We equip copper foil plants, and our first customers are waiting for driverless reel handling. We need a battery-driven AGV that brings an empty spool to a foil machine and takes the full reel away in the same visit.

1. Volume: 60 a year. The first units must be with users soon, so avoid long-lead tooling.
2. Loads, carried together: a full reel of 3,000 kg, 654 mm across, and an empty spool or part reel of up to 1,000 kg, 400 mm across.
3. Spool: 1,588 mm long, foil 1,080 mm wide. Ground 80 mm journals lie 620 to 725 mm from its middle, with 96 mm shoulders inside them. Carry it by the journals and don't mark them. The machine holds the ends beyond.
4. Reel axes on the machines are 900 to 1,200 mm above the floor. Behind the axis, 200 mm is free at journal height, and 600 mm below a height of 500 mm.
5. Set journals down within 1 mm, and report each reel's weight.
6. Travel in any direction at 0.8 m/s; lift at 40 mm/s.
7. When travelling: at most 1,850 mm either way in plan and 2,000 mm high. Turn round in a 2,700 mm aisle.
8. Floors are sealed and level, with joints of up to 5 mm. No oil or metal dust may reach the foil.
9. Eight hours' work on a charge.
10. ISO 3691-4. It must stop without tipping if power fails.
11. At most 2,500 kg empty, for our customers' unloading gear.
12. Cost: 75,000 euros, assembled.

The maker has sheet metal, welding, machining, printing, coating and assembly shops, with regular suppliers for castings, forgings, gears, grinding, heat treatment, extrusions, mouldings, circuit boards and automation parts.

## Design

**From the reels to a vehicle**

1. **Load cases.** With an empty vehicle of about 2,100 kg, the full load makes 6,100 kg. Three cases govern: both reels on board; the 3,000 kg reel out and up; and 1,000 kg alone on the other side, which tries to tip the vehicle.

2. **One mast between two stations.** Masts at the reels' ends would stand where the machine grips the spool. Two scissor tables would fill most of the 353 mm between base plate and deck; moving the 520 mm battery beside them would stretch a 1,500 mm vehicle to 2,020 mm. So one portal mast stands 320 mm left of the middle, with a lifting carriage on each face. The heavy reel rides over the deck, the light one over the left edge. The 410 mm high body drives under the machine's reel.

3. **Two steered drive wheels.** A differential drive can't travel sideways. Four mecanum wheels would put some 15 kN each on narrow rollers. Two 250 mm polyurethane wheels, steering ±115°, give every direction; four twin-wheel casters carry the rest.

4. **Rockers instead of sprung wheels.** A sprung wheel presses equally hard loaded or empty. Stopping 6,100 kg at 1 m/s² needs 6.1 kN, or 12 kN of wheel load at a friction of 0.5: over half the empty vehicle's weight. Here each drive wheel shares a rocker with a right caster, 430 and 250 mm from the pivot, so 250/680 = 37 % of the pivot's load reaches the wheel. With the heavy reel out, the wheel goes from about 4.3 to 9.4 kN, against 11.8 kN rated. Two springs per rocker, about 600 N each, hold the wheel down when the light station unloads it.

5. **Weights on the right.** The light reel can stand 285 mm outside the left casters' swivel axes and takes 9.81 × 285/870 = 3.2 kN off the pivots, or 4.0 kN when those casters trail 50 mm inward. Three steel weights, 218 kg together, keep the right casters down. Placing the largest at x = 545 keeps the total small, which the mass limit asks for.

**Lifting 3,000 kg cleanly**

6. **Ball screws, not hydraulics,** because oil near foil is ruled out. Each 50 × 10 screw hangs from the mast head, so the load pulls it straight. Spiral covers keep its grease in, and a bronze safety nut backs up the balls. The heavy lift needs (3,000 + 300) × 9.81 = 32.4 kN; its 2 kW motor and 10:1 gearbox give 34 kN, 68 peak. The brake holds 160 N m at the screw against 52. The light lift needs 12.4 kN of its 18.

7. **Mast and carriage in welded S355.** The reel, 580 mm from the mast's axis, makes 17.1 kN m. Over two tee columns (234 cm³) that is 73 MPa. Lift blocks 255 mm apart see 34 kN each from it, and up to about 6 kN sideways, as the screw stands 68 mm beside the middle and the trim can move the reel 30 mm further from it; they are rated 77. In the beam, each arm's twist becomes a couple of 15 kN in chords 414 mm apart: about 135 MPa beside the trim blocks. A sole closes each heavy arm to a box, at about 42 MPa by the knee.

8. **A loaded limit.** Empty cradles must dive under a journal, so the heavy seat's axis goes down to 755 mm. There a full reel would leave only 18 mm over the deck. A safety switch and the load cells therefore stop any load over 300 kg on this side at 850 mm, which leaves 113 mm.

**The last millimetre**

9. **Fine axes on the carriage.** Six tonnes on soft tyres won't creep by tenths. The carriage trims ±30 mm along the reel. The cradles shift across it, by −80 to +50 mm on the heavy station and −5 to +165 on the light. A laser sensor beside each seat finds shoulder and journal.

10. **One small drive, used six times,** for cost: a 200 W servo, 5:1 gearbox and 16 × 5 screw, rated at 3 kN. The loaded trim blocks need about 1.5 kN at a friction of 0.01; the heavy shift needs 0.3 kN.

11. **Seats.** A 110° V with acetal liners spares the ground journals. Shear-beam cells under the seats, 2 t each on the heavy side and 1 t on the light, weigh the reel.

**Traction, steering and power**

12. **Traction.** Rolling at 2 % takes 1.2 kN and starting at 0.3 m/s² another 1.8. Two motors through 40:1 hubs give 2 × 230/0.125 = 3.7 kN. At 3,000 rpm they run 0.98 m/s.

13. **Steering.** Scrub on an 80 mm tyre is about 0.7 × 9.4 kN × 20 mm = 130 N m, plus some for the contact's length. The 105:1 drive gives 220, 340 peak. The traction cores rise through the slewing ring and lie in a slack coil of a turn and a quarter.

14. **Supply and leads.** A 48 V, 200 Ah battery lies between the cross walls. One trunk per carriage runs in an energy chain up the mast. A stop cuts drive power but keeps the 24 V logic, so encoders and load cells stay live.

**Making 60 a year without castings**

- Frame, rockers and carriages: laser- or flame-cut plate and sawn bar, welded. Seats and bores are machined afterwards, so welding distortion is cut away.
- Lift plates and mast head: flame-cut and ground. The lift plate's two nut-bracket dowel holes are held to a position of 0.02 mm, as both pins carry the load.
- Covers: 2 mm sheet, cut and folded. Slots cross both bends of a body corner, so each corner is folded in two halves and welded.
- Grips, ovals and cable guides: sintered PA12; 480 grips a year don't call for a mould.
- Bumpers: extruded rubber on the straights, moulded corners.
- Steering gears: hobbed 42CrMo4. Bearing blocks: milled aluminium. Nut blocks: milled C45.
- Bought: motors, gearboxes, wheels, casters, rails, screws, bearings, battery, electronics and sensors.

**Assembly and service**

1. Weld, machine and paint the frame; fit weights, trays and battery.
2. Build the drive units on their rockers, lower them over the guide shafts, push in the pivot pins and draw the springs down.
3. Fit casters and scanners.
4. Bolt on the mast with its lift motors; fit rails, screws and head.
5. Lay the body's cables; fit corners, bumper, deck, panels and mast covers.
6. Fit lift plates, then carriages; connect their trunks and calibrate.

Each side panel comes off alone after two screws. The lift motors come out through a floor hatch, and the lift nuts are greased from the front of the lift plates.

**Check against the brief**

- Volume and tooling: served by welded plate and stock units; small tools remain for the bumper and deck corners.
- Loads: static strength is met by the workings above, at most 135 MPa against the 335 at which thick S355 yields; fatigue of the beam's welds has to be worked out. The heavy lift isn't shown yet. It has only 5 % in hand at rated torque, before the guides' friction, which takes 4 × 34 × 0.01 = 1.4 kN of the 1.6 left. Its motor's heat over a day's lifts must be calculated before release, and a stronger motor chosen if it runs too hot; that is to be tested.
- Spool and machine space: the space is met. The body reaches at most 530 mm behind a full reel's axis, the cradles about 125, where 600 and 200 are free. The light arms' tips keep within 200 mm only with their cradles shifted out by 35 mm or more. Acetal under full load sees some 75 MPa along the journal, so marking and creep are to be tested; liners that flatten must be hollowed to the journal's radius.
- Heights: met for 900 to 1,200 mm; loaded range 850 to 1,355 mm heavy, 790 to 1,295 light.
- 1 mm placing: not met yet, and to be tested. The mast bends the raised full reel outward by nearly 2 mm, which control must correct, and only the wheels can correct yaw. They are too coarse for it, so before release a station's two cradles, each with its own motor, must be made to shift slightly apart to turn the reel; what rails and seats bear of this has to be worked out.
- Weighing: provided; accuracy to be tested.
- Speeds: met by gearing, 0.98 m/s and 50 mm/s against 0.8 and 40.
- Envelope: met; about 1,690 × 1,590 mm with a part reel, 1,783 high, turning in about 2,230, against 1,850, 2,000 and 2,700.
- Floor joints: the rockers allow 8.8 mm at the wheel. A dip under a left caster loads the frame instead. If the frame doesn't twist enough, the other left caster takes up to 23.8 kN against 19.6 rated, so the frame's twist must be worked out, and stronger casters chosen if it is too stiff. Starting with both loaded left casters against a 5 mm step would take about 0.4 × 2 × 11.9 = 9.5 kN, more than the drives' peak of 8.8, so such a step must be met rolling; to be tested. After a stop against one, the controller must back the vehicle off by 0.3 m, twice what a start at 0.3 m/s² needs to reach 0.3 m/s, and take the step at that speed: ½ × 6,100 × 0.3² = 275 J, against 23.8 kN × 5 mm = 119 J for the climb.
- Cleanliness: no hydraulics, covered lift screws; to be tested. The greased lift rails stand open, and need covers if grease or dust from them reaches the foil.
- Eight hours: 9.6 kWh allows 1.2 kW on average; the consumption over a shift's trips has still to be added up; to be tested.
- ISO 3691-4: scanners, bumper and stop circuits are provided; assessment to come.
- Power failure: not met yet, and to be tested. The brakes give 3.8 kN, so a full vehicle needs about 0.76 m to stop. With only the light reel raised, an estimated 0.2 kN stays on each right caster, and the tyres need a friction of 0.5 to 0.6 not to slide. That is too thin, so before release the safety controller must be made to allow only a creep until the light reel is down and drawn in to about +55 mm, which alone returns 9.81 × 110/820 = 1.3 kN to the pivots. Only 37 % of that, 0.5 kN, reaches the drive wheels, so their grip at full speed is to be tested. The creep speed, which must still carry the left casters over a 5 mm joint, and the safe position signals for this have to be worked out.
- Mass: not shown yet. The estimate is 2,100 kg; a tally of the pieces comes nearer 2,270, only 9 % under the 2,500 allowed, and makes the full vehicle 3 % heavier than reckoned above. To be weighed before release.
- Cost: not costed. Shared drives and welded plate serve it, but parts and hours must be priced against the 75,000 euros.

Two limits fall to the controller. The full reel must ride at a heavy shift of +10 mm or more, where it clears the beam's screw heads by 11 mm. A 400 mm part reel must ride at a light shift of +55 mm or more, where it clears the screw heads by some 10 mm; at 0 it would run some 45 mm into them. The model doesn't yet have the cradles' shifting apart to turn the reel, or the creep limit with its position signals.

design.py (build123d, millimetres) builds the pieces and their assembly, and ends with product, the parts list, where each made piece names the folder of its shop programs. Part 1 of 6:

FILE: design.py
"""Copper foil reel AGV: two steered drive wheels, a portal mast and two lifting reel stations."""

import contextlib
import functools
import math
from collections import defaultdict

from build123d import *


# ---------------------------------------------------------------- body
HALF = 710  # the body is square
DECK = 410
SHEET, BEND_R = 2, 2  # all covers
EDGE_BREAK = 0.3  # steel blanks that are too large for the tumbler have their cut edges brushed to this; it is not drawn
DECK_EDGE_R, DECK_CORNER_R, DECK_LIP = 25, 55, 365
STRIPE, SEAM = 212, 1.5  # half width of the middle cover; gap between covers
HANDLE, SIDE_HANDLE, MIDDLE_HANDLE_Y = (90, 16), (468, 372), 156
PANEL_TOP, PANEL_BOTTOM, PANEL_WIDE, PANEL_NARROW = 363, 90, 468, 425
OVAL, OVAL_AT = (72, 108), (345, 183)
GRIP, GRIP_AT = (72, 28), (368, 305)
SNAP_RIM = 4  # ovals and grips overlap their holes by this
SNAP_BARB, SNAP_TAB, SNAP_ROOT, SNAP_WALL = 0.6, 10, 13, 1.2  # four tabs hold each: barb, width, depth of the root, thickness
CHAMFER = 50  # the corner housings' cut corner
SCAN_SLOT = (473, 128, 188)  # from, bottom, top
SCAN_BAY = (630, 116, 192)  # the slot widens round the scanner
LENS_FROM, LENS_Z, LENS_T, LENS_PROUD, LENS_DEEP = 550, 298, 15, 3, 24
LENS_SCREW, LENS_LINE, LENS_BACK, LENS_BACK_CUT = 544, 697, HALF - LENS_DEEP, 36
LEDS, CORNER_LEDS = range(560, 639, 13), (-15, -5, 5, 15)  # along each leg of a lens and across its corner
BUTTON_Z, RESET_AT, BUTTON_HOLE = 235, 597, 22.3
BUMPER, BUMPER_Z, BUMPER_H, BASE_R = 40, 22, 40, 50
BUMPER_SCREWS = (-600, -300, 0, 300, 600)
CORNER_FLANGE, CORNER_CLAMP_T, CORNER_SPACER = 30, 3, 10  # a bumper corner's flange reaches this far under the base plate
CORNER_SCREW_R, CORNER_SCREWS, CORNER_RIBS, CORNER_RIB = 34, (20, 70), range(11, 80, 17), 4  # screws and ribs, in degrees round the corner
TOUCH_AT, TOUCH, KEY_AT, ISOLATOR_AT = (-60, 230), (200, 140), (120, 235), (262, 255)  # side panels
HAND_CHARGER, HAND_CHARGER_AT = (52, 28), (150, 160)  # the socket for a hand charger
CHARGER_AT, FAN_AT, SOUNDER_AT, PENDANT_AT = (0, 200), (-270, 215), (170, 305), (270, 305)

# ---------------------------------------------------------------- frame: welded plate under a ring of tube
BASE_Z, PLATE = 35, 20
FLOOR, UNDER_DECK = BASE_Z + PLATE, DECK - SHEET
LONG_WALL, CROSS_WALL, CASTER_WALL, WALL_END = 395, 155, 345, 673  # inner faces, and where the walls end
RING, RING_WALL, RING_OUT, SILL, SILL_WALL = 40, 6, 675, 35, 4
RING_Z, RING_MID = UNDER_DECK - RING, RING_OUT - RING / 2
DUCT_Y, DUCT_Z, DUCT_X = 225, 290, 535  # middles of the cable windows
SHELF_X, SHELF_L, SHELF_W, SHELF_Z, SHELF_SCREWS = -80, 420, 76, 248, (-190, 0, 190)
HOUSING_SCREWS, SKIRT_SCREW_Z = (520, 610), 386
SILL_PINS, PIN_PROUD, FLANGE_LINE, HOUSING_FOOT = (-300, 300), 5, 691, (435, 695)
PANEL_LUG_T, PANEL_LUG_Z, PANEL_SCREW_X = 8, 290, 380  # a panel's two screws lie in its grips
PANEL_LUG_FACE = WALL_END + PANEL_LUG_T
DECK_SCREW_END, DECK_SCREW_MIDDLE, DECK_SCREW_SIDE = 243, 170, 545
DECK_RIB, DECK_RIB_WALL, DECK_RIB_PLAY = 25, 2, 3  # tubes under the deck carry a person over the drive units, from cross wall to ring
MIDDLE_RIBS_X, RIGHT_RIBS_X = (-172, -75, 75, 172), (235,)
CASTER, CASTER_H, CASTER_T, CASTER_BOLTS = (560, 520), 190, 25, (105, 80)
CASTER_WHEEL, CASTER_TRAIL, CASTER_WELL, CASTER_TOP = 140, 50, 282, (140, 110)
CASTER_SPOT, CASTER_SHIM = 176, 2  # a fixed caster's spot face, which a shim fills
EYE_AT, SCANNER_AT, JUNCTION_AT, LEAD_HOLE = (470, 630), 675, 618, (-652, -310)
SHROUD_WALL, SHROUD_CORNER, SHROUD_Z, SHROUD_FLOOR, CORNER_CUT = 686, 582, 124, 126, 14
SHROUD_SCREW = (515, SHROUD_WALL, CASTER_H + CASTER_T / 2)
# The weights keep the right casters down when the brakes drop with the light station's full load out and up.
WEIGHT, WEIGHT_X, WEIGHT_BOLTS = (250, 680, 80), 545, (140, 500)  # under the power tray
SIDE_WEIGHT, SIDE_WEIGHT_AT, SIDE_WEIGHT_BOLTS = (245, 150, SHELF_Z - FLOOR), (262, 260), 150  # the cables lie on them
TRAY_X, TRAY, TRAY_T, TRAY_LIFT, TRAY_SCREWS = 527, (210, 670), 6, 5, (180, 640)
TRAY_Z = FLOOR + TRAY_LIFT + TRAY_T
BATTERY_X, BATTERY, BATTERY_BOLTS = 105, (520, 296, 270), (546, 220)
READER_AT = (-338, -220)
HATCH, HATCH_X, HATCH_LAP = (162, 280), -307, 22  # the lift motors come out through it

# ---------------------------------------------------------------- drive units, about the steering axis
DRIVE_X, DRIVE_Y, DRIVE_WELL, WELL_FLAT, WELL_SLOT = -120, 425, 492, -150, (-245, 55)
WHEEL_D, WHEEL_W, WHEEL_PCD = 250, 80, 80
AXLE = WHEEL_D / 2
WHEEL_PLATE_X, WHEEL_PLATE_T, HUB_D, HUB_BOLTS = 44, 30, 120, 124
WHEEL_PLATE_BOLTS = (-75, -35, 35, 75)
MODULE, GEAR_TEETH, PINION_TEETH, BACKLASH = 2.5, 133, 19, 0.12
GEAR_Z, GEAR_T = 256, 25
PINION_X = -MODULE * (GEAR_TEETH + PINION_TEETH) / 2
SLEW_BORE, SLEW_D, SLEW_H, SLEW_PITCH, SLEW_PCI, SLEW_PCO, SLEW_SEAT = 115, 240, 28, 178, 139, 217, 3  # crossed roller ring
SLEW_Z = GEAR_Z + GEAR_T - SLEW_SEAT
SPIGOT_T, SPIGOT_PILOT = 3, 100
FLOAT_Z, FLOAT_T, FLOAT_W, FLOAT_X = SLEW_Z + SLEW_H + SPIGOT_T, 25, 150, (-262, 320)  # the suspension plate: underside, thickness, half width, ends
STEER_FACE, STEER_SHELF, STEER_WALL, STEER_BOLTS, STEER_DOWELS = 238, 12, -44, (-36, 0, 36), (-18, 18)
DOG_R, DOG_D, DOG_L = 142, 16, 45  # a pin in the gear, which the home switch reads and two more in the plate stop
CLAMP_AT = (80, 116)  # grips the traction cores where their slack coil ends
TRACTION_RATIO, STEER_RATIO, STEER_RANGE = 40, 15, 115

# ---------------------------------------------------------------- rockers
# Each links a drive unit to the right caster of its end, so that the drive wheel's load grows with the payload.
PIVOT_X, PIVOT_Y, PIVOT_Z, PIVOT_D, PIVOT_PLAY = 310, 485, 115, 30, 0.05
LUG_GAP, LUG_T, LUG_R, LUG_PLAY = 232, 25, 40, 0.4
LUG_SPOT, THRUST_WASHER = (51, 2), (50, 5)  # each lug is spot-faced for a washer, which is ground to leave the rocker its end play
PIN_GRIP, PIN_FLATS = 26, (24, 18)  # the pin stands out of the outer lug; its flats: across, long
BUSH_D, BUSH_L, BUSH_FLANGE = 34, 26, (42, 2)
PIVOT_HUB_D, PIVOT_HUB_BORE, PIVOT_HUB_L = 60, 32, LUG_GAP - LUG_PLAY - 2 * (THRUST_WASHER[1] - LUG_SPOT[1] + BUSH_FLANGE[1])
CHEEKS_Y, CHEEK_LOW = (410, 520), 195  # their middles, and their underside where they pass the long wall
CASTER_SEAT, ROCKER_ROOM = (440, 632, 400, 580, 12), 8  # from and to in x and y, its cut corner; the gap round it
GUIDE_AT, GUIDE_D, GUIDE_FOOT, CAP_D, CAP_T = (-220, 105), 20, 40, 84, 8  # from the steering axis; each guide shaft holds a spring down
CUP_D, CUP_BORE, CUP_HOLE, CUP_FLOOR, CUP_END, CUP_FLANGE, CUP_TRAVEL = 66, 54, 30, 256, 8, (76, 8), 14
SPRING_D, SPRING_WIRE, SPRING_COILS, SPRING_FREE = 50, 6, 8, 131  # 600 N each: they keep over 3 kN on the wheel when the light station's load lightens the rocker
BUFFER_D, BUFFER_H = 40, 30

# ---------------------------------------------------------------- mast, about its own axis
MAST_X, MAST_W, MAST_L, MAST_TOP, MAST_R = -320, 90, 265, 1717, 8  # half width, half length
SKIRT_W, SKIRT_L, SKIRT_TOP = 106, 270, 570  # the cover round its foot
MAST_COVER_TOP, MAST_SCREW_X, MAST_SCREW_Z = 1690, 21, (500, 1668)
AERIAL_AT = (-25, 470)
FOOT_Z, FOOT_T, PEDESTAL_T = 398, 30, 40
FOOT_TOP, PEDESTAL_Z = FOOT_Z + FOOT_T, FOOT_Z - PEDESTAL_T
PEDESTAL = (-110, 130, 268)  # from, to, half length
FLANGE_W, FLANGE_T, BAR_W, BAR_L = 160, 25, 50, 90  # each column is a tee
COLUMN_OUT = MAST_L - SHEET
BAR_Y = COLUMN_OUT - FLANGE_T - BAR_L
BRIDGE_Z, BRIDGE_T, BRIDGE_W, HEAD_Z, HEAD_T, HEAD_W = 525, 30, 60, 1635, 50, 85
SCREW_Y, LIFT_LEAD, LIFT_RATIO = 68, 10, 10
THRUST_Z, THRUST_D, THRUST_H, THRUST_PCD, FLOATING_Z = 1648, 115, 46, 94, 530  # the screw's bearings
RAIL_Y, LIFT_RAIL_Z, LIFT_RAIL_L = 190, 545, 1085
RAIL_PIN, LIFT_RAIL_PINS, TRIM_RAIL_PINS = (8, 12), (-420, 0, 420), (-190, 190)  # each rail is pushed against pins: their size and depth, their places along it
BUFFER_AT = (40, 126)
TROUGH, TROUGH_SCREWS, TROUGH_TOP_X = (-142, 14), (-115, -45), 75
LIFT_DOWN, LIFT_UP, LIGHT_RAISED = 145, 455, 60  # at its lowest a beam leaves 100 over the deck for a hand, a lift plate 30 over the foot cover for a finger
OVERTRAVEL = 35  # at its highest a lift plate is this far under the head; rails, screw covers and chain allow a buffer's whole height
LOADED_DOWN = 50  # with more than an empty spool on its seats a lift is stopped here, where the rated reel leaves 113 over the deck
SWITCH_LEAD = 15  # a lift's switches slow it to a creep this far before each buffer
TRACK_THREAD = 22  # the switches read the middle of the lift plate's back, so the threads on that line are blind and this deep
CONDUIT_D, CONDUIT_WALL, CONDUIT_IN, GROMMET_D, LOW_LEADS_X = 24, 1.5, 8, 8, 25  # a tube between bridge and head holds the long leads
SPIRAL_BORE, SPIRAL_D, SPIRAL_WALL, SPIRAL_SEAT, SPIRAL_HOLE = 60, 84, 3, 3, 52  # the screws' covers, and the floor and bore of their centring flanges

# Profile rails: width, height, hole pitch, screw, counterbore depth; block height, gap, width, length, hole pattern, thread
RAIL_45 = dict(w=45, h=38, pitch=105, screw=12, sink=17, top=60, gap=9.5, wide=86, long=140, holes=(60, 60), thread=10)
RAIL_25 = dict(w=23, h=22, pitch=60, screw=6, sink=9, top=40, gap=5.5, wide=48, long=104, holes=(50, 35), thread=6)

# ---------------------------------------------------------------- carriages: x outward from the mast's axis, z as the heavy one stands
LIFT_X, LIFT_T, LIFT_W, LIFT_Z = BAR_W / 2 + RAIL_45["top"], 30, 235, (730, HEAD_Z - OVERTRAVEL - LIFT_UP)
LIFT_FRONT = LIFT_X + LIFT_T
LIFT_BLOCKS_Z = (820, LIFT_Z[1] - RAIL_45["long"] / 2)
BRACKET_Z, BRACKET_H, BRACKET_W, BRACKET_TAIL = 990, 70, 96, 56
BRACKET_DOWEL_ZONE = 0.02  # both dowels carry the lift's load, so the mill holds their holes to this position
NIPPLE_Z, GREASE_PORT = LIFT_Z[1] - 11, 8  # the lift nut is greased over the top of the beam, through M8 x 1 ports
STOP_W, STOP_H, STOP_BOLTS = 40, 60, (14, 36)  # the two blocks that land on the buffers
STOPS_Z = (BRIDGE_Z + BRIDGE_T + BUFFER_H + LIFT_DOWN, HEAD_Z - BUFFER_H - LIFT_UP - STOP_H)
PLATE_LUG, PLATE_LUG_AT, PLATE_DOG, PLATE_DOG_AT = (16, 30, 60), (99, 215), (8, 20, 70), (215, 745)  # on the light lift plate: two lugs on top, and a dog below
POST_D, POST_L, POST_Z = 30, 70, 772  # the trim's stop
TRIM, TRIM_RAILS_Z, TRIM_RAIL_L, TRIM_BLOCK_Y = 30, (820, 1025), 465, 130
TRIM_Z, TRIM_BEARING_Y, TRIM_NUT_Y, TRUNK_Y = 922, 40, -5, -127
CHAIN_D, CHAIN_Y, CHAIN_TOP, CHAIN_END_Z = 17, -25, 1340, 1000  # the energy chain in each trough
CHAIN_X, CHAIN_END = (BRIDGE_W + SHEET + LIFT_X) / 2, 30
WEB_SEAT, SEAT_DEEP = (215, 745, 1070), 0.5  # the trim blocks' seat is ground into the web: half width, from, to
WEB_X, BEAM_BOTTOM, BEAM_TOP, CHORD = LIFT_FRONT + RAIL_45["top"] - SEAT_DEEP, 658, 1122, 50
TIE_SCREWS = [(y, 920) for y in (300, 466)]  # for the ties of the cables on the web's back
GUARD_X, GUARD_Z, GUARD_SCREW_X, WIRE_X = 92, (765, 1068), 102, 148
BOX_AT, ARM_HOLE_Z = (-400, 922), 1000
ARM_OUT, ARM_T, ARM_INSIDE = 690, 12, 56  # outer face, side plates, half the room between them
ARM_Y = ARM_OUT - ARM_T - ARM_INSIDE
WEB_L = ARM_Y - ARM_INSIDE - ARM_T
ARM_RAIL_Y, ARM_SCREW_Y, SCREW_UP = 26, -25, 20  # from the arm's middle and the bed's top
HOOD_T, END_T, SLIDE_T, CELL_H, CELL_BOLT = 4, 6, 12, 30, 12  # CELL_BOLT: from a load cell's end
SOLE_T, KNEE_R = 8, 30  # of the heavy arms
REEL_Z, REEL_UP, JOURNAL, VEE, LINER_T = 900, 145, 80, 35, 6  # VEE: each flank's slope
SEAT_L, SEAT_W, SEAT_SCREW, LINER_SCREW, LINER_LEAD = 55, 50, 18, (16, 12), 5
REEL_SENSOR, REEL_SENSOR_AT = (30, 20, 42), (48, -26)  # from the seat's middle and the arm's
SLIDE_Z = RAIL_25["top"]
CELL_Z = SLIDE_Z + SLIDE_T
BACK_SCREWS_Z = (690, 890, 1090)
HEAVY = dict(name="Heavy", bed=REEL_Z - REEL_UP, back=117, head=200, knee=(268, 850), top=772, tip=650, toe=(550, 712), reel=530, hood_end=905,
             bearing=229, nut=345, rail=400, blocks=(385, 536), slide=(309, 648), cell=70, cover_screw=62, chord=WEB_X - CHORD, shift=(-80, 50))
LIGHT = dict(name="Light", bed=REEL_Z - REEL_UP - LIGHT_RAISED, back=175, head=245, knee=(245, 850), top=734, tip=593, toe=(570, 672), reel=360, hood_end=800,
             bearing=272, nut=320, rail=280, blocks=(364,), slide=(302, 458), cell=58, cover_screw=48, chord=WEB_X + PLATE, shift=(-5, 165))
# The rated 3000 kg reel is 654 across: it is carried at a shift of +10 or more, and the shift's inner half serves reels of up to 480.
HEAVY_SLIT = (612, 615, 27, 40)  # in the cradle cover's skirt
GUARD_TAB = (332, 795)  # the heavy arm's finger guard: its end and its underside
FINGER = 25  # ISO 13854: at its inner stop the light cradle leaves this to the upright and to the bearing block
LIGHT_COVER_BACK, LIGHT_COVER_TOP = LIGHT["head"] + FINGER - LIGHT["shift"][0], 157
EDGE_PROUD, EDGE_CLIP, EDGE_WALL = 8, 6, 3  # the sensing edge on the light cover's back

# The six small screw drives, along z from the bearing block's front
SMALL_LEAD, BLOCK_L, BLOCK_NEAR, BLOCK_FAR, BLOCK_SCREW, SMALL_PCD = 5, 34, 32, 40, 36, 62
BLOCK_SEAT, BLOCK_SEAT_R, BLOCK_SEAT_DEEP = (36, 96), 6, 1  # milled into an arm's inner plate after welding, parallel to the rail
SMALL_BEARING, BLOCK_LIP = (12, 32, 15.9), 4.1  # bearing 3201, ISO 15
CLAMP_GAP = 0.3  # the block ends this far short of the motor, so that its four screws, at 3 N m, clamp the bearing's outer ring
NUT_D, NUT_PCD, NUT_FLANGE_T, NUT_BLOCK_L, NUT_BLOCK_SCREW = 26, 35, 8, 52, (18, 17, 45)
NUT_DOWEL_D, NUT_DOWEL_L, NUT_DOWEL_IN = 6, 20, 10  # a round and a diamond pin stand in each nut block
DIAMOND_PLAY, DIAMOND_LAND, DIAMOND_FLANK = 0.04, 1.5, 30  # the diamond head takes up 0.075 in the holes' distance
DIAMOND_SHANK, DIAMOND_PRESS = 8, 0.02  # p6 in H7; the plate that lies on the block traps the shank's shoulder

# Reels
SPOOL_D, CORE_D, DRUM_L, ROLL_D, ROLL_L, COLLAR_D, COLLAR_Y = 245, 205, 548, 450, 540, 124, (725, 790)
SHOULDER_D, SHOULDER_Y = 96, ARM_Y + ARM_RAIL_Y - SEAT_W / 2 - 3  # between the seats, they keep the reel from sliding lengthwise

# Bought electrical units: length, width, height, and their places on the trays
SERVO_DRIVE, SMALL_DRIVE = (150, 50, 110), (150, 36, 110)
DRIVE_ROW = ((SERVO_DRIVE, -282), (SMALL_DRIVE, -231), (SMALL_DRIVE, -187), (SERVO_DRIVE, -136), (SMALL_DRIVE, -85), (SERVO_DRIVE, -34))
TRUNK_BOX, TRUNK_BOX_AT = (150, 44, 60), (0, 22)
BUSBAR, BUSBAR_AT = (150, 60, 70), (0, 82)
CONTACTOR, CONTACTORS_AT = (60, 56, 90), ((-50, 148), (50, 148), (-55, 211))  # two for the drives, one for charging
CHARGE_FUSE, CHARGE_FUSE_AT = (70, 30, 45), (48, 211)
FUSE, FUSE_AT = (110, 40, 45), (0, ISOLATOR_AT[0] + 5)
CONTROL_FUSE, CONTROL_FUSE_AT = (70, 24, 45), (0, 308)
CONVERTER, CONVERTER_AT = (160, 95, 45), (0, 250)
BOARD, BOARD_AT, BOARD_SCREWS, BOARD_POST = (120, 100), (0, 120), (108, 88), 10
SAFETY, SAFETY_AT = (160, 100, 90), (0, -15)
CONTROLLER, CONTROLLER_AT = (160, 115, 60), (0, -150)
RADIO, RADIO_AT = (110, 60, 35), (0, -265)
JUNCTION, READER, CARRIAGE_BOX, CLAMP = (70, 34, 28), (60, 60, 70), (120, 90, 42), (30, 30, 24)
EAR = 8  # from a unit's end to its fixing hole

# Metric screws: coarse pitch, clearance hole, head, counterbore, key
PITCH = {3: 0.5, 4: 0.7, 5: 0.8, 6: 1, 8: 1.25, 10: 1.5, 12: 1.75, 16: 2, 20: 2.5}
CLEARANCE = {3: 3.4, 4: 4.5, 5: 5.5, 6: 6.6, 8: 9, 10: 11, 12: 13.5, 20: 22}
HEAD = {3: 5.5, 4: 7, 5: 8.5, 6: 10, 8: 13, 10: 16, 12: 18, 20: 30}
COUNTERBORE = {5: 10, 6: 11, 8: 15, 10: 18, 12: 20}
KEY = {3: 2.5, 4: 3, 5: 4, 6: 5, 8: 6, 10: 8, 12: 10, 20: 17}
BUTTON_HEAD = {4: (7.6, 2.2), 5: (9.5, 2.75), 6: (10.5, 3.3)}
HEX_HEAD = {8: (13, 5.3), 10: (16, 6.4)}
CLINCH = {4: (5.4, 7.9)}  # self-clinching nuts: hole, body

ORANGE, BLACK, GREY = "#e8481f paint", "#22252b paint", "#8b98a6 paint"
S355, S235, DC01, C45, ALUMINIUM = "structural steel S355", "mild steel S235", "steel DC01", "steel C45", "aluminium 6061-T6"

# ================================================================ modelling helpers
X, Y, Z = Vector(1, 0, 0), Vector(0, 1, 0), Vector(0, 0, 1)
LOW = (Align.CENTER, Align.CENTER, Align.MIN)
CUT = Mode.SUBTRACT
PIECES, HOLES, _holes = {}, {}, []


def piece(name, **facts):
    """Enters a piece in the list of pieces, and keeps its machined holes in HOLES."""
    def enter(build):
        @functools.cache
        @functools.wraps(build)
        def make():
            _holes.clear()
            part = build()
            HOLES[name] = list(_holes)
            return part
        PIECES[name], make.piece = facts, name
        return make
    return enter


def made(name, material, finish, **more):
    return piece(name, folder=name.lower().replace(" ", "_"), material=material, finish=finish, **more)


def bought(name, unit, finish, grams, material="steel", **more):
    return piece(name, bought=unit, material=material, finish=finish, grams=grams, **more)


def mirrored(make):
    """The other hand of a piece, about y = 0, with its machined holes."""
    part, image = make(), lambda v: Vector(v.X, -v.Y, v.Z)
    _holes[:] = [{**hole, "at": image(hole["at"]), "out": image(hole["out"])} for hole in HOLES[make.piece]]
    with BuildPart() as other:
        mirror(part, about=Plane.XZ)
    return other.part


def thread(d, pitch, z0, z1, male=True):
    return [{"male": male, "d": d, "pitch": pitch, "from": [0, 0, z0], "to": [0, 0, z1]}]


def facing(origin, out, across=None):
    """The place whose z axis points along out."""
    return Location(Plane(origin, x_dir=across or (Y if abs(Vector(out).X) > 0.99 else X - Vector(out) * Vector(out).X), z_dir=out))


def grid(dx, dy, z, at=(0, 0)):
    return [(at[0] + i * dx / 2, at[1] + j * dy / 2, z) for i, j in ((1, 1), (-1, 1), (-1, -1), (1, -1))]


def ring(d, angles, z, at=(0, 0)):
    return [(at[0] + d / 2 * math.cos(math.radians(a)), at[1] + d / 2 * math.sin(math.radians(a)), z) for a in angles]


def placed(place, points):
    return [tuple((place * Pos(*p)).position) for p in points]


def outline(*corners):
    """A flat face through corners (x, y) or (x, y, radius)."""
    spots, runs = [Vector(*c[:2]) for c in corners], []
    for k, corner in enumerate(corners):
        p, r = spots[k], corner[2] if len(corner) > 2 else 0
        a, b = (spots[k - 1] - p).normalized(), (spots[(k + 1) % len(spots)] - p).normalized()
        half = math.radians(a.get_angle(b)) / 2
        runs.append([p + a * (r / math.tan(half)), p + (a + b).normalized() * (r / math.sin(half) - r), p + b * (r / math.tan(half))] if r else [p])
    edges = []
    for run, after in zip(runs, runs[1:] + runs[:1]):
        edges += [Edge.make_three_point_arc(*run)] if len(run) > 1 else []
        edges += [Edge.make_line(run[-1], after[0])] if (run[-1] - after[0]).length > 1e-6 else []
    return Face(Wire(edges))


def folded(*points, t=SHEET, r=BEND_R):
    """The section of bent sheet: one face runs through the points, and the metal lies to their left."""
    spots = [Vector(*p) for p in points]
    ways = [(b - a).normalized() for a, b in zip(spots, spots[1:])]
    near, far = [], []
    for p, a, b in zip(spots, ways[:1] + ways, ways + ways[-1:]):
        q, turn = p + Z.cross(a + b) * (t / (1 + a.dot(b))), round(a.cross(b).Z, 6)
        near.append((p.X, p.Y, (r + t if turn > 0 else r) * bool(turn)))
        far.append((q.X, q.Y, (r if turn > 0 else r + t) * bool(turn)))
    return outline(*near, *far[::-1])


def both_sides(*corners):
    """Corners on the +x side, followed by their mirror images."""
    return [*corners, *((-c[0], *c[1:]) for c in corners[::-1])]


def both_legs(*corners):
    """Corners on one leg of a body corner, followed by their mirror images in its diagonal."""
    return [*corners, *((c[1], c[0], *c[2:]) for c in corners[::-1])]


def across_x(x):
    """Sketch plane with y to the right and z up; it extrudes toward +x."""
    return Plane.YZ.offset(x)


def across_y(y):
    """Sketch plane with x to the right and z up; it extrudes toward -y."""
    return Plane.XZ.offset(-y)


def level(z):
    return Plane.XY.offset(z)


def prism(plane, face, length, mode=Mode.ADD):
    extrude(plane * face, length, dir=plane.z_dir, mode=mode)


def block(x0, x1, y0, y1, z0, z1, mode=Mode.ADD):
    with Locations(((x0 + x1) / 2, (y0 + y1) / 2, (z0 + z1) / 2)):
        Box(abs(x1 - x0), abs(y1 - y0), abs(z1 - z0), mode=mode)


def disc(d, z0, z1, at=(0, 0), mode=Mode.ADD):
    with Locations((*at, min(z0, z1))):
        Cylinder(d / 2, abs(z1 - z0), align=LOW, mode=mode)


def pegs(points, way, d, length, mode=Mode.ADD):
    with Locations(*[facing(p, way) for p in points]):
        Cylinder(d / 2, length, align=LOW, mode=mode)


def turned(*corners):
    """Revolves corners (radius, z) about z."""
    revolve(Plane.XZ * outline(*corners), Axis.Z)


def window(at, w, h, r):
    with Locations(at):
        RectangleRounded(w, h, r, mode=CUT)


def opening(points, d):
    with Locations(*[p[:2] for p in points]):
        Circle(d / 2, mode=CUT)


def drill(points, out, d, depth, kind="drill", **more):
    """Holes that enter at the points, on a face that looks along out."""
    pegs(points, -out, d, depth, CUT)
    _holes.extend(dict(at=Vector(*p), out=out, d=d, depth=depth, kind=kind, **more) for p in points)


def fitting_hole(points, out, d, depth, kind, lead):
    """A fitting hole, with a lead-in of 45 degrees."""
    drill(points, out, d, depth, kind, lead=lead)
    if lead:
        with Locations(*[facing(p, -out) for p in points]):
            Cone(d / 2 + lead, d / 2 - lead, 2 * lead, align=LOW, mode=CUT)


def ream(points, out, d, depth, lead=0.5, blind=False):
    fitting_hole(points, out, d, depth, "ream", lead)
    if blind:  # the drill's point
        with Locations(*[facing(Vector(*p) - out * depth, -out) for p in points]):
            Cone(d / 2, 0, 0.3 * d, align=LOW, mode=CUT)


def lead_in(points, out, d, lead=0.5):
    """Countersinks the far mouth of reamed holes."""
    drill(points, out, d - 0.2, lead, sink=d + 2 * lead)
    with Locations(*[facing(p, -out) for p in points]):
        Cone(d / 2 + lead, d / 2 - lead, 2 * lead, align=LOW, mode=CUT)


def bore(points, out, d, depth, lead=1):
    fitting_hole(points, out, d, depth, "bore", lead)


def tap(points, out, m, depth, blind=False, pitch=None):
    drill(points, out, m, depth, "tap", blind=blind, pitch=pitch or PITCH[m])
    if blind:
        pegs(points, -out, m - PITCH[m], depth + 2 * PITCH[m], CUT)


def counterbore(points, out, m, depth, sink=None):
    drill(points, out, CLEARANCE[m], depth)
    drill(points, out, COUNTERBORE[m], sink or m + 1, "counterbore")


def countersink(points, out, m, depth):
    drill(points, out, CLEARANCE[m], depth, sink=2.24 * m)
    with Locations(*[facing(p, -out) for p in points]):
        Cone(1.12 * m, m / 2, 0.62 * m, align=LOW, mode=CUT)


def involute(teeth):
    """A spur gear's outline, 20 degrees, with a tooth on +x."""
    pitch, pressure = MODULE * teeth / 2, math.radians(20)
    base, tip, root = pitch * math.cos(pressure), pitch + MODULE, pitch - 1.25 * MODULE
    unwound = lambda r: math.tan(a := math.acos(min(base / r, 1))) - a
    half = lambda r: (math.pi * MODULE / 2 - BACKLASH) / (2 * pitch) + unwound(pitch) - unwound(r)
    polar = lambda r, a: Vector(r * math.cos(a), r * math.sin(a))
    fillet, step, edges = 0.38 * MODULE, 2 * math.pi / teeth, []
    low = root + fillet
    start, foot = max(base, low), half(low) + fillet / root
    runs = [[(root, foot), (root + 0.29 * fillet, half(low) + 0.37 * fillet / root), (low, half(low))], [(r, half(r)) for r in (start, (start + tip) / 2, tip)]]
    runs += [[(low, half(low)), (start, half(start))]] if start > low else []
    runs += [[(r, -a) for r, a in run] for run in runs] + [[(tip, -half(tip)), (tip, half(tip))], [(root, foot), (root, step - foot)]]
    for k in range(teeth):
        edges += [(Edge.make_line if len(run) == 2 else Edge.make_three_point_arc)(*(polar(r, a + k * step) for r, a in run)) for run in runs]
    return Face(Wire(edges))


def rail_holes(size, length):
    count = int((length - size["w"]) // size["pitch"]) + 1
    return [(k - (count - 1) / 2) * size["pitch"] for k in range(count)]


def ears(size, z, at=(0, 0)):
    """The two fixing holes of a bought electrical unit."""
    return [(at[0] + side * (size[0] / 2 + EAR), at[1], z) for side in (-1, 1)]


# ================================================================ hole patterns that two pieces share
SQUARE, SIX, TWELVE, PAIRS = range(45, 360, 90), range(0, 360, 60), range(15, 360, 30), (30, 150, 210, 330)
EIGHT = [a + end for end in (0, 180) for a in (-45, -15, 15, 45)]  # DIN 69051-5, hole pattern 2
QUARTERS = [Rot(0, 0, a) for a in (0, 90, 180, 270)]
HALVES = QUARTERS[::2]
on_diagonal = lambda at, z: Pos(at, at, z) * Rot(0, 0, -45)  # y points out of the corner
scanner_screws = lambda z: placed(on_diagonal(SCANNER_AT, z), [(-19, SCANNER_SCREW_Y, 0), (19, SCANNER_SCREW_Y, 0)])
SCANNER_SCREW_Y, SCANNER_PLUG, SCANNER_PLUG_HOLE = -20, (0, -34), 32  # room for fingers or a socket round an M12 plug
deck_screws = lambda side: [(side * x, s * y, DECK) for s in (-1, 1) for x, y in ((DECK_SCREW_END, RING_MID), (RING_MID, DECK_SCREW_SIDE))]
foot_bolts = lambda z: [p for y in (168, 210) for p in grid(144, 2 * y, z)]
foot_dowels = lambda z: [(-88, y, z) for y in (-110, 110)]
gearbox_bolts = lambda z: ring(100, SQUARE, z, (0, SCREW_Y))
head_bolts = lambda z: [(0, s * (BAR_Y + y), z) for s in (-1, 1) for y in (20, 65)]
skirt_screws = lambda x: [(x, y, FOOT_TOP - 9) for y in (-230, -70, 70, 230)]
cap_screws = lambda x: [(x, y, HEAD_Z + 18) for y in (-190, 190)]
mast_screws = lambda z, y: [(x, y, z) for x in (-MAST_SCREW_X, MAST_SCREW_X)]
lift_switches = [(BRIDGE_W + SHEET, 0, z) for z in (LIFT_Z[0] - LIFT_DOWN + SWITCH_LEAD, LIFT_Z[0] - LOADED_DOWN, LIFT_Z[1] + LIFT_UP - SWITCH_LEAD)]
stop_bolts = lambda x, foot: [(x, BUFFER_AT[1], foot + z) for z in STOP_BOLTS]
head_dowels = lambda z: [(0, s * (BAR_Y + 42), z) for s in (-1, 1)]
PIN_OFFSET = (RAIL_45["w"] + RAIL_PIN[0]) / 2
lift_rail_pins = lambda x, side=1: [(x, side * (RAIL_Y + PIN_OFFSET), LIFT_RAIL_Z + LIFT_RAIL_L / 2 + z) for z in LIFT_RAIL_PINS]
trim_rail_pins = lambda x: [(x, y, z - PIN_OFFSET) for z in TRIM_RAILS_Z for y in TRIM_RAIL_PINS]
plate_lugs = lambda z: [(PLATE_LUG_AT[0], s * PLATE_LUG_AT[1], z) for s in (-1, 1)]
between = lambda a, b: tuple((p + q) / 2 for p, q in zip(a, b))
nut_block_screws = [(s * NUT_BLOCK_SCREW[0], along) for s in (-1, 1) for along in NUT_BLOCK_SCREW[1:]]
nut_block_dowels = [(s * NUT_BLOCK_SCREW[0], sum(NUT_BLOCK_SCREW[1:]) / 2) for s in (-1, 1)]
CHAIN_EAR = CHAIN_Y - TROUGH_SCREWS[1]
weight_bolts = lambda z: grid(*WEIGHT_BOLTS, z, (WEIGHT_X, 0))
side_weight_bolts = lambda z, at=(0, 0): [(at[0] + s * SIDE_WEIGHT_BOLTS / 2, at[1], z) for s in (-1, 1)]
side_weights = [(SIDE_WEIGHT_AT[0], s * SIDE_WEIGHT_AT[1]) for s in (-1, 1)]
guide_places = lambda z, at=(0, 0): [(at[0] + GUIDE_AT[0], at[1] + s * GUIDE_AT[1], z) for s in (-1, 1)]
housing_feet = lambda z: both_legs((*HOUSING_FOOT, z))
corner_screws = lambda z, at=(0, 0): ring(2 * CORNER_SCREW_R, CORNER_SCREWS, z, at)
hatch_screws = lambda z: grid(HATCH[0] - 20, HATCH[1] + HATCH_LAP, z, (HATCH_X, 0))
block_bolts = lambda x, y, zs: [(x, s * y + dy, z + dz) for s in (-1, 1) for z in zs for dy, dz, _ in grid(*RAIL_45["holes"], 0)]
bracket_bolts = lambda x: [(x, y, z) for y, z, _ in grid(56, 40, 0, (SCREW_Y, BRACKET_Z + BRACKET_H / 2))]
bracket_dowels = lambda x: [(x, SCREW_Y, BRACKET_Z + BRACKET_H / 2 + z) for z in (-20, 20)]
TRIM_AXIS_X = LIFT_FRONT + BLOCK_FAR
trim_block_screws = lambda x: [(x, TRIM_BEARING_Y + BLOCK_L / 2, TRIM_Z + s * BLOCK_SCREW) for s in (-1, 1)]
on_trim_nut = lambda x, holes: [(x, TRIM_NUT_Y - along, TRIM_Z + across) for across, along in holes]
guard_screws = lambda y: [(GUARD_SCREW_X, y, z) for z in (*TRIM_RAILS_Z, TRIM_Z)]
BOX_PLACE = facing((WEB_X, *BOX_AT), -X, Y)
arm_block_screws = lambda arm, y: [(arm["bearing"] - BLOCK_L / 2, y, arm["bed"] + SCREW_UP + s * BLOCK_SCREW) for s in (-1, 1)]
arm_rail_middle = lambda arm: arm["tip"] - END_T - arm["rail"] / 2
cradle_block_bolts = lambda arm, z: [p for x in arm["blocks"] for p in grid(*RAIL_25["holes"], z, (x, ARM_RAIL_Y))]
on_cradle_nut = lambda arm, z, holes: [(arm["nut"] + along, ARM_SCREW_Y + across, z) for across, along in holes]
cradle_stops = lambda arm, z: [(arm["nut"] + NUT_BLOCK_L + arm["shift"][1] + 6, ARM_SCREW_Y + s * NUT_BLOCK_SCREW[0], z) for s in (-1, 1)]
sensor_at = lambda arm: (arm["reel"] + REEL_SENSOR_AT[0], REEL_SENSOR_AT[1])
cell_bolts = lambda arm, z: [(arm["reel"] + s * (arm["cell"] - CELL_BOLT), ARM_RAIL_Y, z) for s in (-1, 1)]
cover_screws = lambda arm, y: [(arm["reel"] + s * arm["cover_screw"], y, SLIDE_Z + SLIDE_T / 2) for s in (-1, 1)]
SLIDE_W = ARM_INSIDE - 1 - SHEET
FLANKS = [Rot(0, 0, a) * Rot(0, -VEE, 0) * Pos(0, 0, -JOURNAL / 2) for a in (0, 180)]  # the seat's two flanks, where the journal touches
liner_screws = lambda z: [(LINER_SCREW[0], s * LINER_SCREW[1], z) for s in (-1, 1)]
on_panel = lambda at: facing((at[0], -HALF, at[1]), -Y, X)
touch_screws, fan_screws, charger_screws = grid(TOUCH[0] + 16, TOUCH[1] + 16, 0), grid(105, 105, 0), grid(200, 60, 0)
isolator_screws, fitting_screws, charger_studs, hand_charger_screws = ([(-x, 0, 0), (x, 0, 0)] for x in (36, 26, 50, 38))
FITTING_D = 28  # the sounder's and the pendant socket's bodies
POWER_TRAY = [*((size, (0, y)) for size, y in DRIVE_ROW), (TRUNK_BOX, TRUNK_BOX_AT), (BUSBAR, BUSBAR_AT), *((CONTACTOR, at) for at in CONTACTORS_AT), (CHARGE_FUSE, CHARGE_FUSE_AT),
              (FUSE, FUSE_AT), (CONTROL_FUSE, CONTROL_FUSE_AT)]
CONTROL_TRAY = [(CONVERTER, CONVERTER_AT), (SAFETY, SAFETY_AT), (CONTROLLER, CONTROLLER_AT), (RADIO, RADIO_AT)]
board_screws = lambda z, at=(0, 0): grid(*BOARD_SCREWS, z, at)
shelf_screws = lambda y, middle=0: [(middle + x, y, SHELF_Z - 20) for x in SHELF_SCREWS]
TERMINALS = dict(supply=(-36, 34), controller=(-40, -34), safety=(-20, -34), radio=(0, -34), fans=(20, -34), logic=(40, -34))  # on the interface board
LAMP_PLUG = (-104, 10)
LAMP_ORIGIN = 650  # the lamp board's origin lies on the corner's diagonal
LAMP_OUTLINE = [(x - LAMP_ORIGIN, y - LAMP_ORIGIN) for x, y in both_legs((628, 650), (537, 650), (537, 705), (657, 705))]


# ================================================================ frame
@made("Base plate", S355, BLACK)
def make_base_plate():
    with BuildSketch() as well:
        Circle(DRIVE_WELL / 2)
        split(bisect_by=Plane.YZ.offset(WELL_FLAT))
        add(outline(*((x, y, 12) for x, y, _ in grid(-WELL_SLOT[0], 2 * WELL_SLOT[1], 0, (WELL_SLOT[0] / 2, 0)))))  # for the steering motor
    with BuildPart() as plate:
        with BuildSketch(level(BASE_Z)):
            RectangleRounded(2 * HALF, 2 * HALF, BASE_R)
            with Locations((DRIVE_X, -DRIVE_Y), (DRIVE_X, DRIVE_Y)):
                add(well.sketch, mode=CUT)
            opening(grid(2 * CASTER[0], 2 * CASTER[1], 0), CASTER_WELL)
            opening([READER_AT], 40)
            window((HATCH_X, 0), *HATCH, 10)
        extrude(amount=PLATE)
        tap(hatch_screws(BASE_Z), -Z, 5, 11, blind=True)
        drill(weight_bolts(FLOOR) + [p for at in side_weights for p in side_weight_bolts(FLOOR, at)], Z, CLEARANCE[12], PLATE)
        drill([p for s in (-1, 1) for p in guide_places(FLOOR, (DRIVE_X, s * DRIVE_Y))], Z, CLEARANCE[12], PLATE)
        tap(grid(*BATTERY_BOLTS, FLOOR, (BATTERY_X, 0)), Z, 8, PLATE)
        tap(grid(*TRAY_SCREWS, FLOOR, (-TRAY_X, 0)), Z, 6, PLATE)
        tap(ears(READER, FLOOR, READER_AT), Z, 5, 11, blind=True)
        tap([p for turn in QUARTERS for p in placed(turn, housing_feet(FLOOR))], Z, 5, 12, blind=True)
        tap([p for turn in QUARTERS for p in placed(turn, corner_screws(BASE_Z, (HALF - BASE_R,) * 2))], -Z, 5, 11, blind=True)
        drill([(*LEAD_HOLE, FLOOR)], Z, 14, PLATE)
        for turn in QUARTERS:
            tap(placed(turn, [(x, -HALF, BASE_Z + PLATE / 2) for x in BUMPER_SCREWS]), (turn * Pos(-Y)).position, 5, 14, blind=True)
    return plate.part


@made("Hatch cover", DC01, BLACK)
def make_hatch_cover():
    with BuildPart() as cover:
        with BuildSketch(level(BASE_Z - SHEET)):
            with Locations((HATCH_X, 0)):
                RectangleRounded(HATCH[0] + 2 * HATCH_LAP, HATCH[1] + 2 * HATCH_LAP, 10)
            opening(hatch_screws(0), CLEARANCE[5])
        extrude(amount=SHEET)
    return cover.part


@made("Counterweight", S235, BLACK)
def make_counterweight():
    (wide, long, high), top = WEIGHT, FLOOR + WEIGHT[2]
    with BuildPart() as weight:
        block(WEIGHT_X - wide / 2, WEIGHT_X + wide / 2, -long / 2, long / 2, FLOOR, top)
        tap(weight_bolts(FLOOR), -Z, 12, 24, blind=True)
        tap(grid(*TRAY_SCREWS, top, (TRAY_X, 0)), Z, 6, 16, blind=True)
        tap([(WEIGHT_X, 0, top)], Z, 12, 24, blind=True)  # for the fitter's lifting eye
    return weight.part


@made("Side weight", S235, BLACK)
def make_side_weight():
    with BuildPart() as weight:
        Box(*SIDE_WEIGHT, align=LOW)
        tap(side_weight_bolts(0), -Z, 12, 24, blind=True)
        tap([(0, 0, SIDE_WEIGHT[2])], Z, 12, 24, blind=True)  # for the fitter's lifting eye
    return weight.part


def long_wall(*gap):
    notch, ring_in = PEDESTAL[2] + 12, RING_OUT - RING
    with BuildSketch(across_x(LONG_WALL)) as shape:
        add(outline(*both_sides((WALL_END, FLOOR), (WALL_END, RING_Z), (ring_in, RING_Z), (ring_in, UNDER_DECK), *gap, (notch, UNDER_DECK), (notch, PEDESTAL_Z, 10))))
        for side in (-1, 1):
            window((side * DUCT_Y, DUCT_Z), 86, 96, 20)
    extrude(shape.sketch, PLATE)


@made("Long wall", S355, BLACK)
def make_long_wall():
    with BuildPart() as wall:
        long_wall()
    return wall.part


@made("Rocker wall", S355, BLACK)
def make_rocker_wall():
    """The long wall on the right; the rockers are lowered into its two gaps."""
    near, far, low = CHEEKS_Y[0] - PLATE / 2 - ROCKER_ROOM, CHEEKS_Y[1] + PLATE / 2 + ROCKER_ROOM, CHEEK_LOW - 10
    with BuildPart() as wall:
        long_wall((far, UNDER_DECK), (far, low, 10), (near, low, 10), (near, UNDER_DECK))
    return wall.part


@made("Pivot lug", S355, BLACK)
def make_pivot_lug():
    top = PIVOT_Z + LUG_R
    with BuildPart() as lug:
        prism(across_y(LUG_T / 2), outline((PIVOT_X - LUG_R - 20, FLOOR), (LONG_WALL - 12, FLOOR), (LONG_WALL, FLOOR + 12), (LONG_WALL, top), (PIVOT_X - LUG_R, top, 30)), LUG_T)
        bore([(PIVOT_X, LUG_T / 2, PIVOT_Z)], Y, *LUG_SPOT, 0)
        bore([(PIVOT_X, LUG_T / 2 - LUG_SPOT[1], PIVOT_Z)], Y, PIVOT_D, LUG_T - LUG_SPOT[1], 0.5)
        tap([(PIVOT_X, 0, top)], Z, 8, LUG_R - PIVOT_D / 2 + 1)  # the outer lug's takes the screw that locks the pin
    return lug.part


@made("Mirrored pivot lug", S355, BLACK)
def make_mirrored_pivot_lug():
    return mirrored(make_pivot_lug)


@made("Panel lug", S235, BLACK)
def make_panel_lug():
    """Welded on the end of a wall, behind a panel's grip."""
    with BuildPart() as lug:
        block(CASTER_WALL, LONG_WALL + PLATE, -PANEL_LUG_FACE, -WALL_END, PANEL_LUG_Z, DECK_LIP)
        tap([(PANEL_SCREW_X, -PANEL_LUG_FACE, GRIP_AT[1])], -Y, 6, PANEL_LUG_T)
    return lug.part


BRACKET_T, ISOLATOR_FACE = 4, 700


@made("Isolator bracket", S235, BLACK)
def make_isolator_bracket():
    """Holds the isolator on the frame, so that its panel comes off without the battery's cables."""
    (y, z), half = ISOLATOR_AT, 32
    with BuildPart() as bracket:
        prism(level(z - half), folded((ISOLATOR_FACE, y - 50), (ISOLATOR_FACE, CASTER_WALL), (WALL_END - 45, CASTER_WALL), t=BRACKET_T, r=BRACKET_T), 2 * half)
        pegs([(ISOLATOR_FACE, y, z)], -X, 53, BRACKET_T, CUT)
        tap([(ISOLATOR_FACE, y + side, z) for side, _, _ in isolator_screws], X, 4, BRACKET_T)
    return bracket.part


@made("Cross wall", S355, BLACK)
def make_cross_wall():
    step, hand = MAST_X + PEDESTAL[1] + 12, HANDLE[0] / 2 + 15
    with BuildPart() as wall:
        with BuildSketch(across_y(CROSS_WALL + PLATE)):
            add(outline((-LONG_WALL, FLOOR), (LONG_WALL, FLOOR), (LONG_WALL, UNDER_DECK), (hand, UNDER_DECK), (hand, RING_Z, 10), (-hand, RING_Z, 10), (-hand, UNDER_DECK),
                        (step, UNDER_DECK), (step, PEDESTAL_Z, 10), (-LONG_WALL, PEDESTAL_Z)))
            window((MAST_X + 115, DUCT_Z - 15), 90, 100, 20)
        extrude(amount=PLATE)
        tap(shelf_screws(CROSS_WALL + PLATE, SHELF_X), Y, 5, PLATE)
    return wall.part


@made("Cable shelf", "galvanised steel DX51D", "zinc steel")
def make_cable_shelf():
    wall = CROSS_WALL + PLATE
    with BuildPart() as shelf:
        prism(across_x(-SHELF_L / 2), folded((wall + SHELF_W, SHELF_Z), (wall, SHELF_Z), (wall, SHELF_Z - 32)), SHELF_L)
        pegs(shelf_screws(wall), Y, CLEARANCE[5], SHEET, CUT)
    return shelf.part

@made("Caster wall", S355, BLACK)
def make_caster_wall():
    with BuildPart() as wall:
        with BuildSketch(across_y(CASTER_WALL + PLATE)):
            add(outline((LONG_WALL + PLATE, FLOOR), (WALL_END, FLOOR), (WALL_END, RING_Z), (LONG_WALL + PLATE, RING_Z)))
            window((DUCT_X, DUCT_Z), 150, 90, 20)
        extrude(amount=PLATE)
    return wall.part


def corner_plate(*inside):
    """Carries a corner's scanner, junction box and lifting eye."""
    x, y, top = LONG_WALL + PLATE, CASTER_WALL + PLATE, CASTER_H + CASTER_T
    prism(level(CASTER_H), outline((SHROUD_WALL, y), *both_legs((SHROUD_WALL, SHROUD_WALL - CORNER_CUT)), (x, SHROUD_WALL), *inside), CASTER_T)
    drill(scanner_screws(top), Z, CLEARANCE[5], CASTER_T)
    pegs(placed(on_diagonal(SCANNER_AT, top), [(*SCANNER_PLUG, 0)]), -Z, SCANNER_PLUG_HOLE, CASTER_T, CUT)
    tap([(*EYE_AT, top)], Z, 20, CASTER_T)
    tap(placed(on_diagonal(JUNCTION_AT, top), ears(JUNCTION, 0)), Z, 5, CASTER_T)
    for point, out in zip(both_legs(SHROUD_SCREW), (Y, X)):
        tap([point], out, 5, 12, blind=True)


@made("Caster plate", S355, BLACK)
def make_caster_plate():
    x, y = LONG_WALL + PLATE, CASTER_WALL + PLATE
    with BuildPart() as plate:
        corner_plate((x, y + 12), (x + 12, y))
        drill(grid(*CASTER_BOLTS, CASTER_H + CASTER_T, CASTER), Z, CLEARANCE[12], CASTER_T)
        bore([(*CASTER, CASTER_H)], -Z, CASTER_SPOT, CASTER_SHIM, 0)  # milled through the base plate's well
    return plate.part


@made("Mirrored caster plate", S355, BLACK)
def make_mirrored_caster_plate():
    return mirrored(make_caster_plate)


@made("Caster shim", DC01, "zinc steel")
def make_caster_shim():
    with BuildPart() as shim:
        with BuildSketch():
            RectangleRounded(*CASTER_TOP, 12)
            opening(grid(*CASTER_BOLTS, 0), CLEARANCE[12])
        extrude(amount=CASTER_SHIM)
    return shim.part


@made("Corner plate", S355, BLACK)
def make_corner_plate():
    """On the right, where the rocker carries the caster."""
    x, y, cut = CASTER_SEAT[1] + ROCKER_ROOM, CASTER_SEAT[3] + ROCKER_ROOM, CASTER_SEAT[4] + 4
    with BuildPart() as plate:
        corner_plate((LONG_WALL + PLATE, y), (x - cut, y, 10), (x, y - cut, 10), (x, CASTER_WALL + PLATE))
    return plate.part


@made("Mirrored corner plate", S355, BLACK)
def make_mirrored_corner_plate():
    return mirrored(make_corner_plate)


@made("Scanner shroud", DC01, BLACK)
def make_scanner_shroud():
    """The back and the floor of the recess in which a corner's scanner sits; the caster swings behind it."""
    start, (along, _, z), floor, edge = SCAN_SLOT[0], SHROUD_SCREW, SCAN_BAY[1] - SHEET, HALF - SHEET - 1
    back, front = (SHROUD_WALL + SHROUD_CORNER) / math.sqrt(2), (2 * edge - CHAMFER) / math.sqrt(2)  # along the diagonal
    with BuildPart() as shroud:
        prism(level(SHROUD_Z), folded(*both_legs((start, HALF - FOLD), (start, SHROUD_WALL), (SHROUD_CORNER, SHROUD_WALL))), CASTER_H - 2 - SHROUD_Z)
        prism(Plane(on_diagonal(0, 0) * across_x(-SHROUD_FLOOR / 2).location), folded((back, SHROUD_Z + 1), (back, floor), (front, floor)), SHROUD_FLOOR)
        block(edge, HALF + CHAMFER, SHROUD_CORNER, HALF, floor, SCAN_BAY[1], CUT)
        block(SHROUD_CORNER, HALF, edge, HALF + CHAMFER, floor, SCAN_BAY[1], CUT)
        ear = outline((along - 15, CASTER_H - 4), (along + 15, CASTER_H - 4), (along + 15, z + 10, 5), (along - 15, z + 10, 5))
        prism(across_y(SHROUD_WALL + SHEET), ear, SHEET)
        prism(across_x(SHROUD_WALL), ear, SHEET)
        for point, out in zip(both_legs(SHROUD_SCREW), (Y, X)):
            pegs([point], out, CLEARANCE[5], SHEET, CUT)
    return shroud.part


@made("Pedestal", S355, BLACK)
def make_pedestal():
    with BuildPart() as plate:
        with BuildSketch(level(PEDESTAL_Z)):
            with Locations(((PEDESTAL[0] + PEDESTAL[1]) / 2, 0)):
                RectangleRounded(PEDESTAL[1] - PEDESTAL[0], 2 * PEDESTAL[2], 10)
            window((13, 0), 166, 280, 12)  # the lift motors hang through it
        extrude(amount=PEDESTAL_T)
        tap(foot_bolts(FOOT_Z), Z, 20, PEDESTAL_T)
        ream(foot_dowels(FOOT_Z), Z, 16, PEDESTAL_T)
    return plate.part


def square_tube(side, wall, y, z, x0, x1):
    corners = lambda h, r: outline(*((y + i * h, z + j * h, r) for i, j in ((1, 1), (-1, 1), (-1, -1), (1, -1))))
    prism(across_x(x0), corners(side / 2, 1.5 * wall), x1 - x0)
    prism(across_x(x0), corners(side / 2 - wall, wall / 2), x1 - x0, CUT)


@made("Ring tube", S235, BLACK)
def make_ring_tube():
    with BuildPart() as tube:
        square_tube(RING, RING_WALL, -RING_MID, RING_Z + RING / 2, -RING_OUT, RING_OUT - RING)
        tap([(s * x, -RING_MID, UNDER_DECK) for s in (-1, 1) for x in (DECK_SCREW_MIDDLE, DECK_SCREW_END, DECK_SCREW_SIDE)], Z, 6, RING_WALL)
        tap([(x, -RING_OUT, SKIRT_SCREW_Z) for x in (*HOUSING_SCREWS, *(-x for x in HOUSING_SCREWS))], -Y, 5, RING_WALL)
    return tube.part


@made("Sill tube", S235, BLACK)
def make_sill_tube():
    with BuildPart() as tube:
        square_tube(SILL, SILL_WALL, -WALL_END - SILL / 2, FLOOR + SILL / 2, -LONG_WALL - PLATE, LONG_WALL + PLATE)
        drill([(x, -FLANGE_LINE, FLOOR + SILL) for x in SILL_PINS], Z, 6, SILL_WALL)
    return tube.part


def tray(units):
    with BuildSketch(level(-TRAY_T)) as sheet:
        RectangleRounded(*TRAY, 6)
        opening(grid(*TRAY_SCREWS, 0), CLEARANCE[6])
    extrude(sheet.sketch, TRAY_T)
    tap([p for size, at in units for p in ears(size, 0, at)], Z, 5, TRAY_T)


@made("Power tray", S235, "zinc steel")
def make_power_tray():
    with BuildPart() as plate:
        tray(POWER_TRAY)
    return plate.part


@made("Control tray", S235, "zinc steel")
def make_control_tray():
    with BuildPart() as plate:
        tray(CONTROL_TRAY)
        tap(board_screws(0, BOARD_AT), Z, 3, TRAY_T)
    return plate.part


@made("Interface board", "FR4", "green")
def make_interface_board():
    with BuildPart() as board:
        with BuildSketch():
            Rectangle(*BOARD)
            opening(board_screws(0), 3.2)
        extrude(amount=1.6)
    return board.part


# ================================================================ covers of the body
DECK_FLAT = HALF - DECK_CORNER_R  # where the pressed corners begin


def deck_sheet(x0, x1):
    """The deck from x0 to x1, with its lips at both ends."""
    prism(across_x(x0), folded((HALF, DECK_LIP), (HALF, DECK), (-HALF, DECK), (-HALF, DECK_LIP), r=DECK_EDGE_R - SHEET), x1 - x0)


def handle_slots(points):
    with BuildSketch(level(UNDER_DECK)) as slots:
        with Locations(*points):
            SlotOverall(*HANDLE)
    extrude(slots.sketch, SHEET, mode=CUT)


def side_deck():
    deck_sheet(STRIPE + SEAM, DECK_FLAT)
    prism(across_y(DECK_FLAT), folded((HALF, DECK_LIP), (HALF, DECK), (DECK_FLAT, DECK), r=DECK_EDGE_R - SHEET), 2 * DECK_FLAT)
    handle_slots([(SIDE_HANDLE[0], s * SIDE_HANDLE[1]) for s in (-1, 1)])
    pegs(deck_screws(1), -Z, CLEARANCE[6], SHEET, CUT)


@made("Right deck cover", DC01, ORANGE)
def make_right_deck_cover():
    with BuildPart() as cover:
        side_deck()
    return cover.part


@made("Left deck cover", DC01, ORANGE)
def make_left_deck_cover():
    with BuildPart() as cover:
        side_deck()
        prism(level(UNDER_DECK), outline(*((x, y, 4) for x, y, _ in grid(2 * (SKIRT_W - MAST_X + 2), 2 * SKIRT_L + 4, 0))), SHEET, CUT)  # round the mast's foot
    return cover.part


@made("Middle deck cover", DC01, "#2b2c30 paint")
def make_middle_deck_cover():
    with BuildPart() as cover:
        deck_sheet(-STRIPE, STRIPE)
        handle_slots([(0, s * MIDDLE_HANDLE_Y) for s in (-1, 1)])
        pegs(grid(2 * DECK_SCREW_MIDDLE, 2 * RING_MID, DECK), -Z, CLEARANCE[6], SHEET, CUT)
    return cover.part


DECK_RIB_L, DECK_RIB_Y = RING_OUT - RING - CROSS_WALL - PLATE - 2 * DECK_RIB_PLAY, (RING_OUT - RING + CROSS_WALL + PLATE) / 2


@made("Deck rib", S235, BLACK)
def make_deck_rib():
    with BuildPart() as rib:
        square_tube(DECK_RIB, DECK_RIB_WALL, 0, -DECK_RIB / 2, -DECK_RIB_L / 2, DECK_RIB_L / 2)
    return rib.part


@made("Deck corner", DC01, ORANGE)
def make_deck_corner():
    with BuildPart() as corner:
        revolve(Plane.XZ * folded((DECK_CORNER_R, DECK_LIP - DECK), (DECK_CORNER_R, 0), (0, 0), r=DECK_EDGE_R - SHEET), Axis.Z, 90)
    return corner.part


FOLD = BEND_R + SHEET
HANGER = ((-RING_OUT - SHEET, UNDER_DECK - 10), (-RING_OUT - SHEET, PANEL_TOP), (-HALF, PANEL_TOP))  # the top edge steps in under the deck's lip


def panel():
    """A trapezoid that stands on two pins in the sill and tilts up under the deck's lip, against the lugs."""
    prism(across_x(-PANEL_WIDE), folded((-PANEL_LUG_FACE, PANEL_TOP), (-HALF, PANEL_TOP), (-HALF, PANEL_BOTTOM), (-PANEL_LUG_FACE, PANEL_BOTTOM)), 2 * PANEL_WIDE)
    prism(across_y(0), outline(*both_sides((PANEL_NARROW, PANEL_BOTTOM), (PANEL_NARROW, PANEL_BOTTOM + FOLD), (PANEL_WIDE, PANEL_TOP - FOLD), (PANEL_WIDE, DECK))), HALF, Mode.INTERSECT)
    pegs([(x, -FLANGE_LINE, PANEL_BOTTOM) for x in SILL_PINS], Z, 8, SHEET, CUT)
    snap_holes(GRIP, GRIP_AT)


def snap_holes(size, at):
    for side in (-1, 1):
        prism(Plane(on_panel((side * at[0], at[1]))), rounded(size, SNAP_RIM), -SHEET, CUT)


def rounded(size, less=0):
    """The outline of an oval cover or a grip, smaller all round by less."""
    radius = (size[0] * 0.45 if size is OVAL else 8) - less
    return outline(*((x, y, radius) for x, y, _ in grid(size[0] - 2 * less, size[1] - 2 * less, 0)))


def vents():
    with BuildSketch(across_y(SHEET - HALF)) as slots:
        with Locations(FAN_AT):
            with GridLocations(0, 12, 1, 8):
                SlotOverall(88, 7)
    extrude(slots.sketch, SHEET, mode=CUT)
    pegs(placed(on_panel(FAN_AT), fan_screws), Y, CLEARANCE[4], SHEET, CUT)


@made("End panel", DC01, ORANGE)
def make_end_panel():
    with BuildPart() as sheet:
        panel()
        snap_holes(OVAL, OVAL_AT)
    return sheet.part
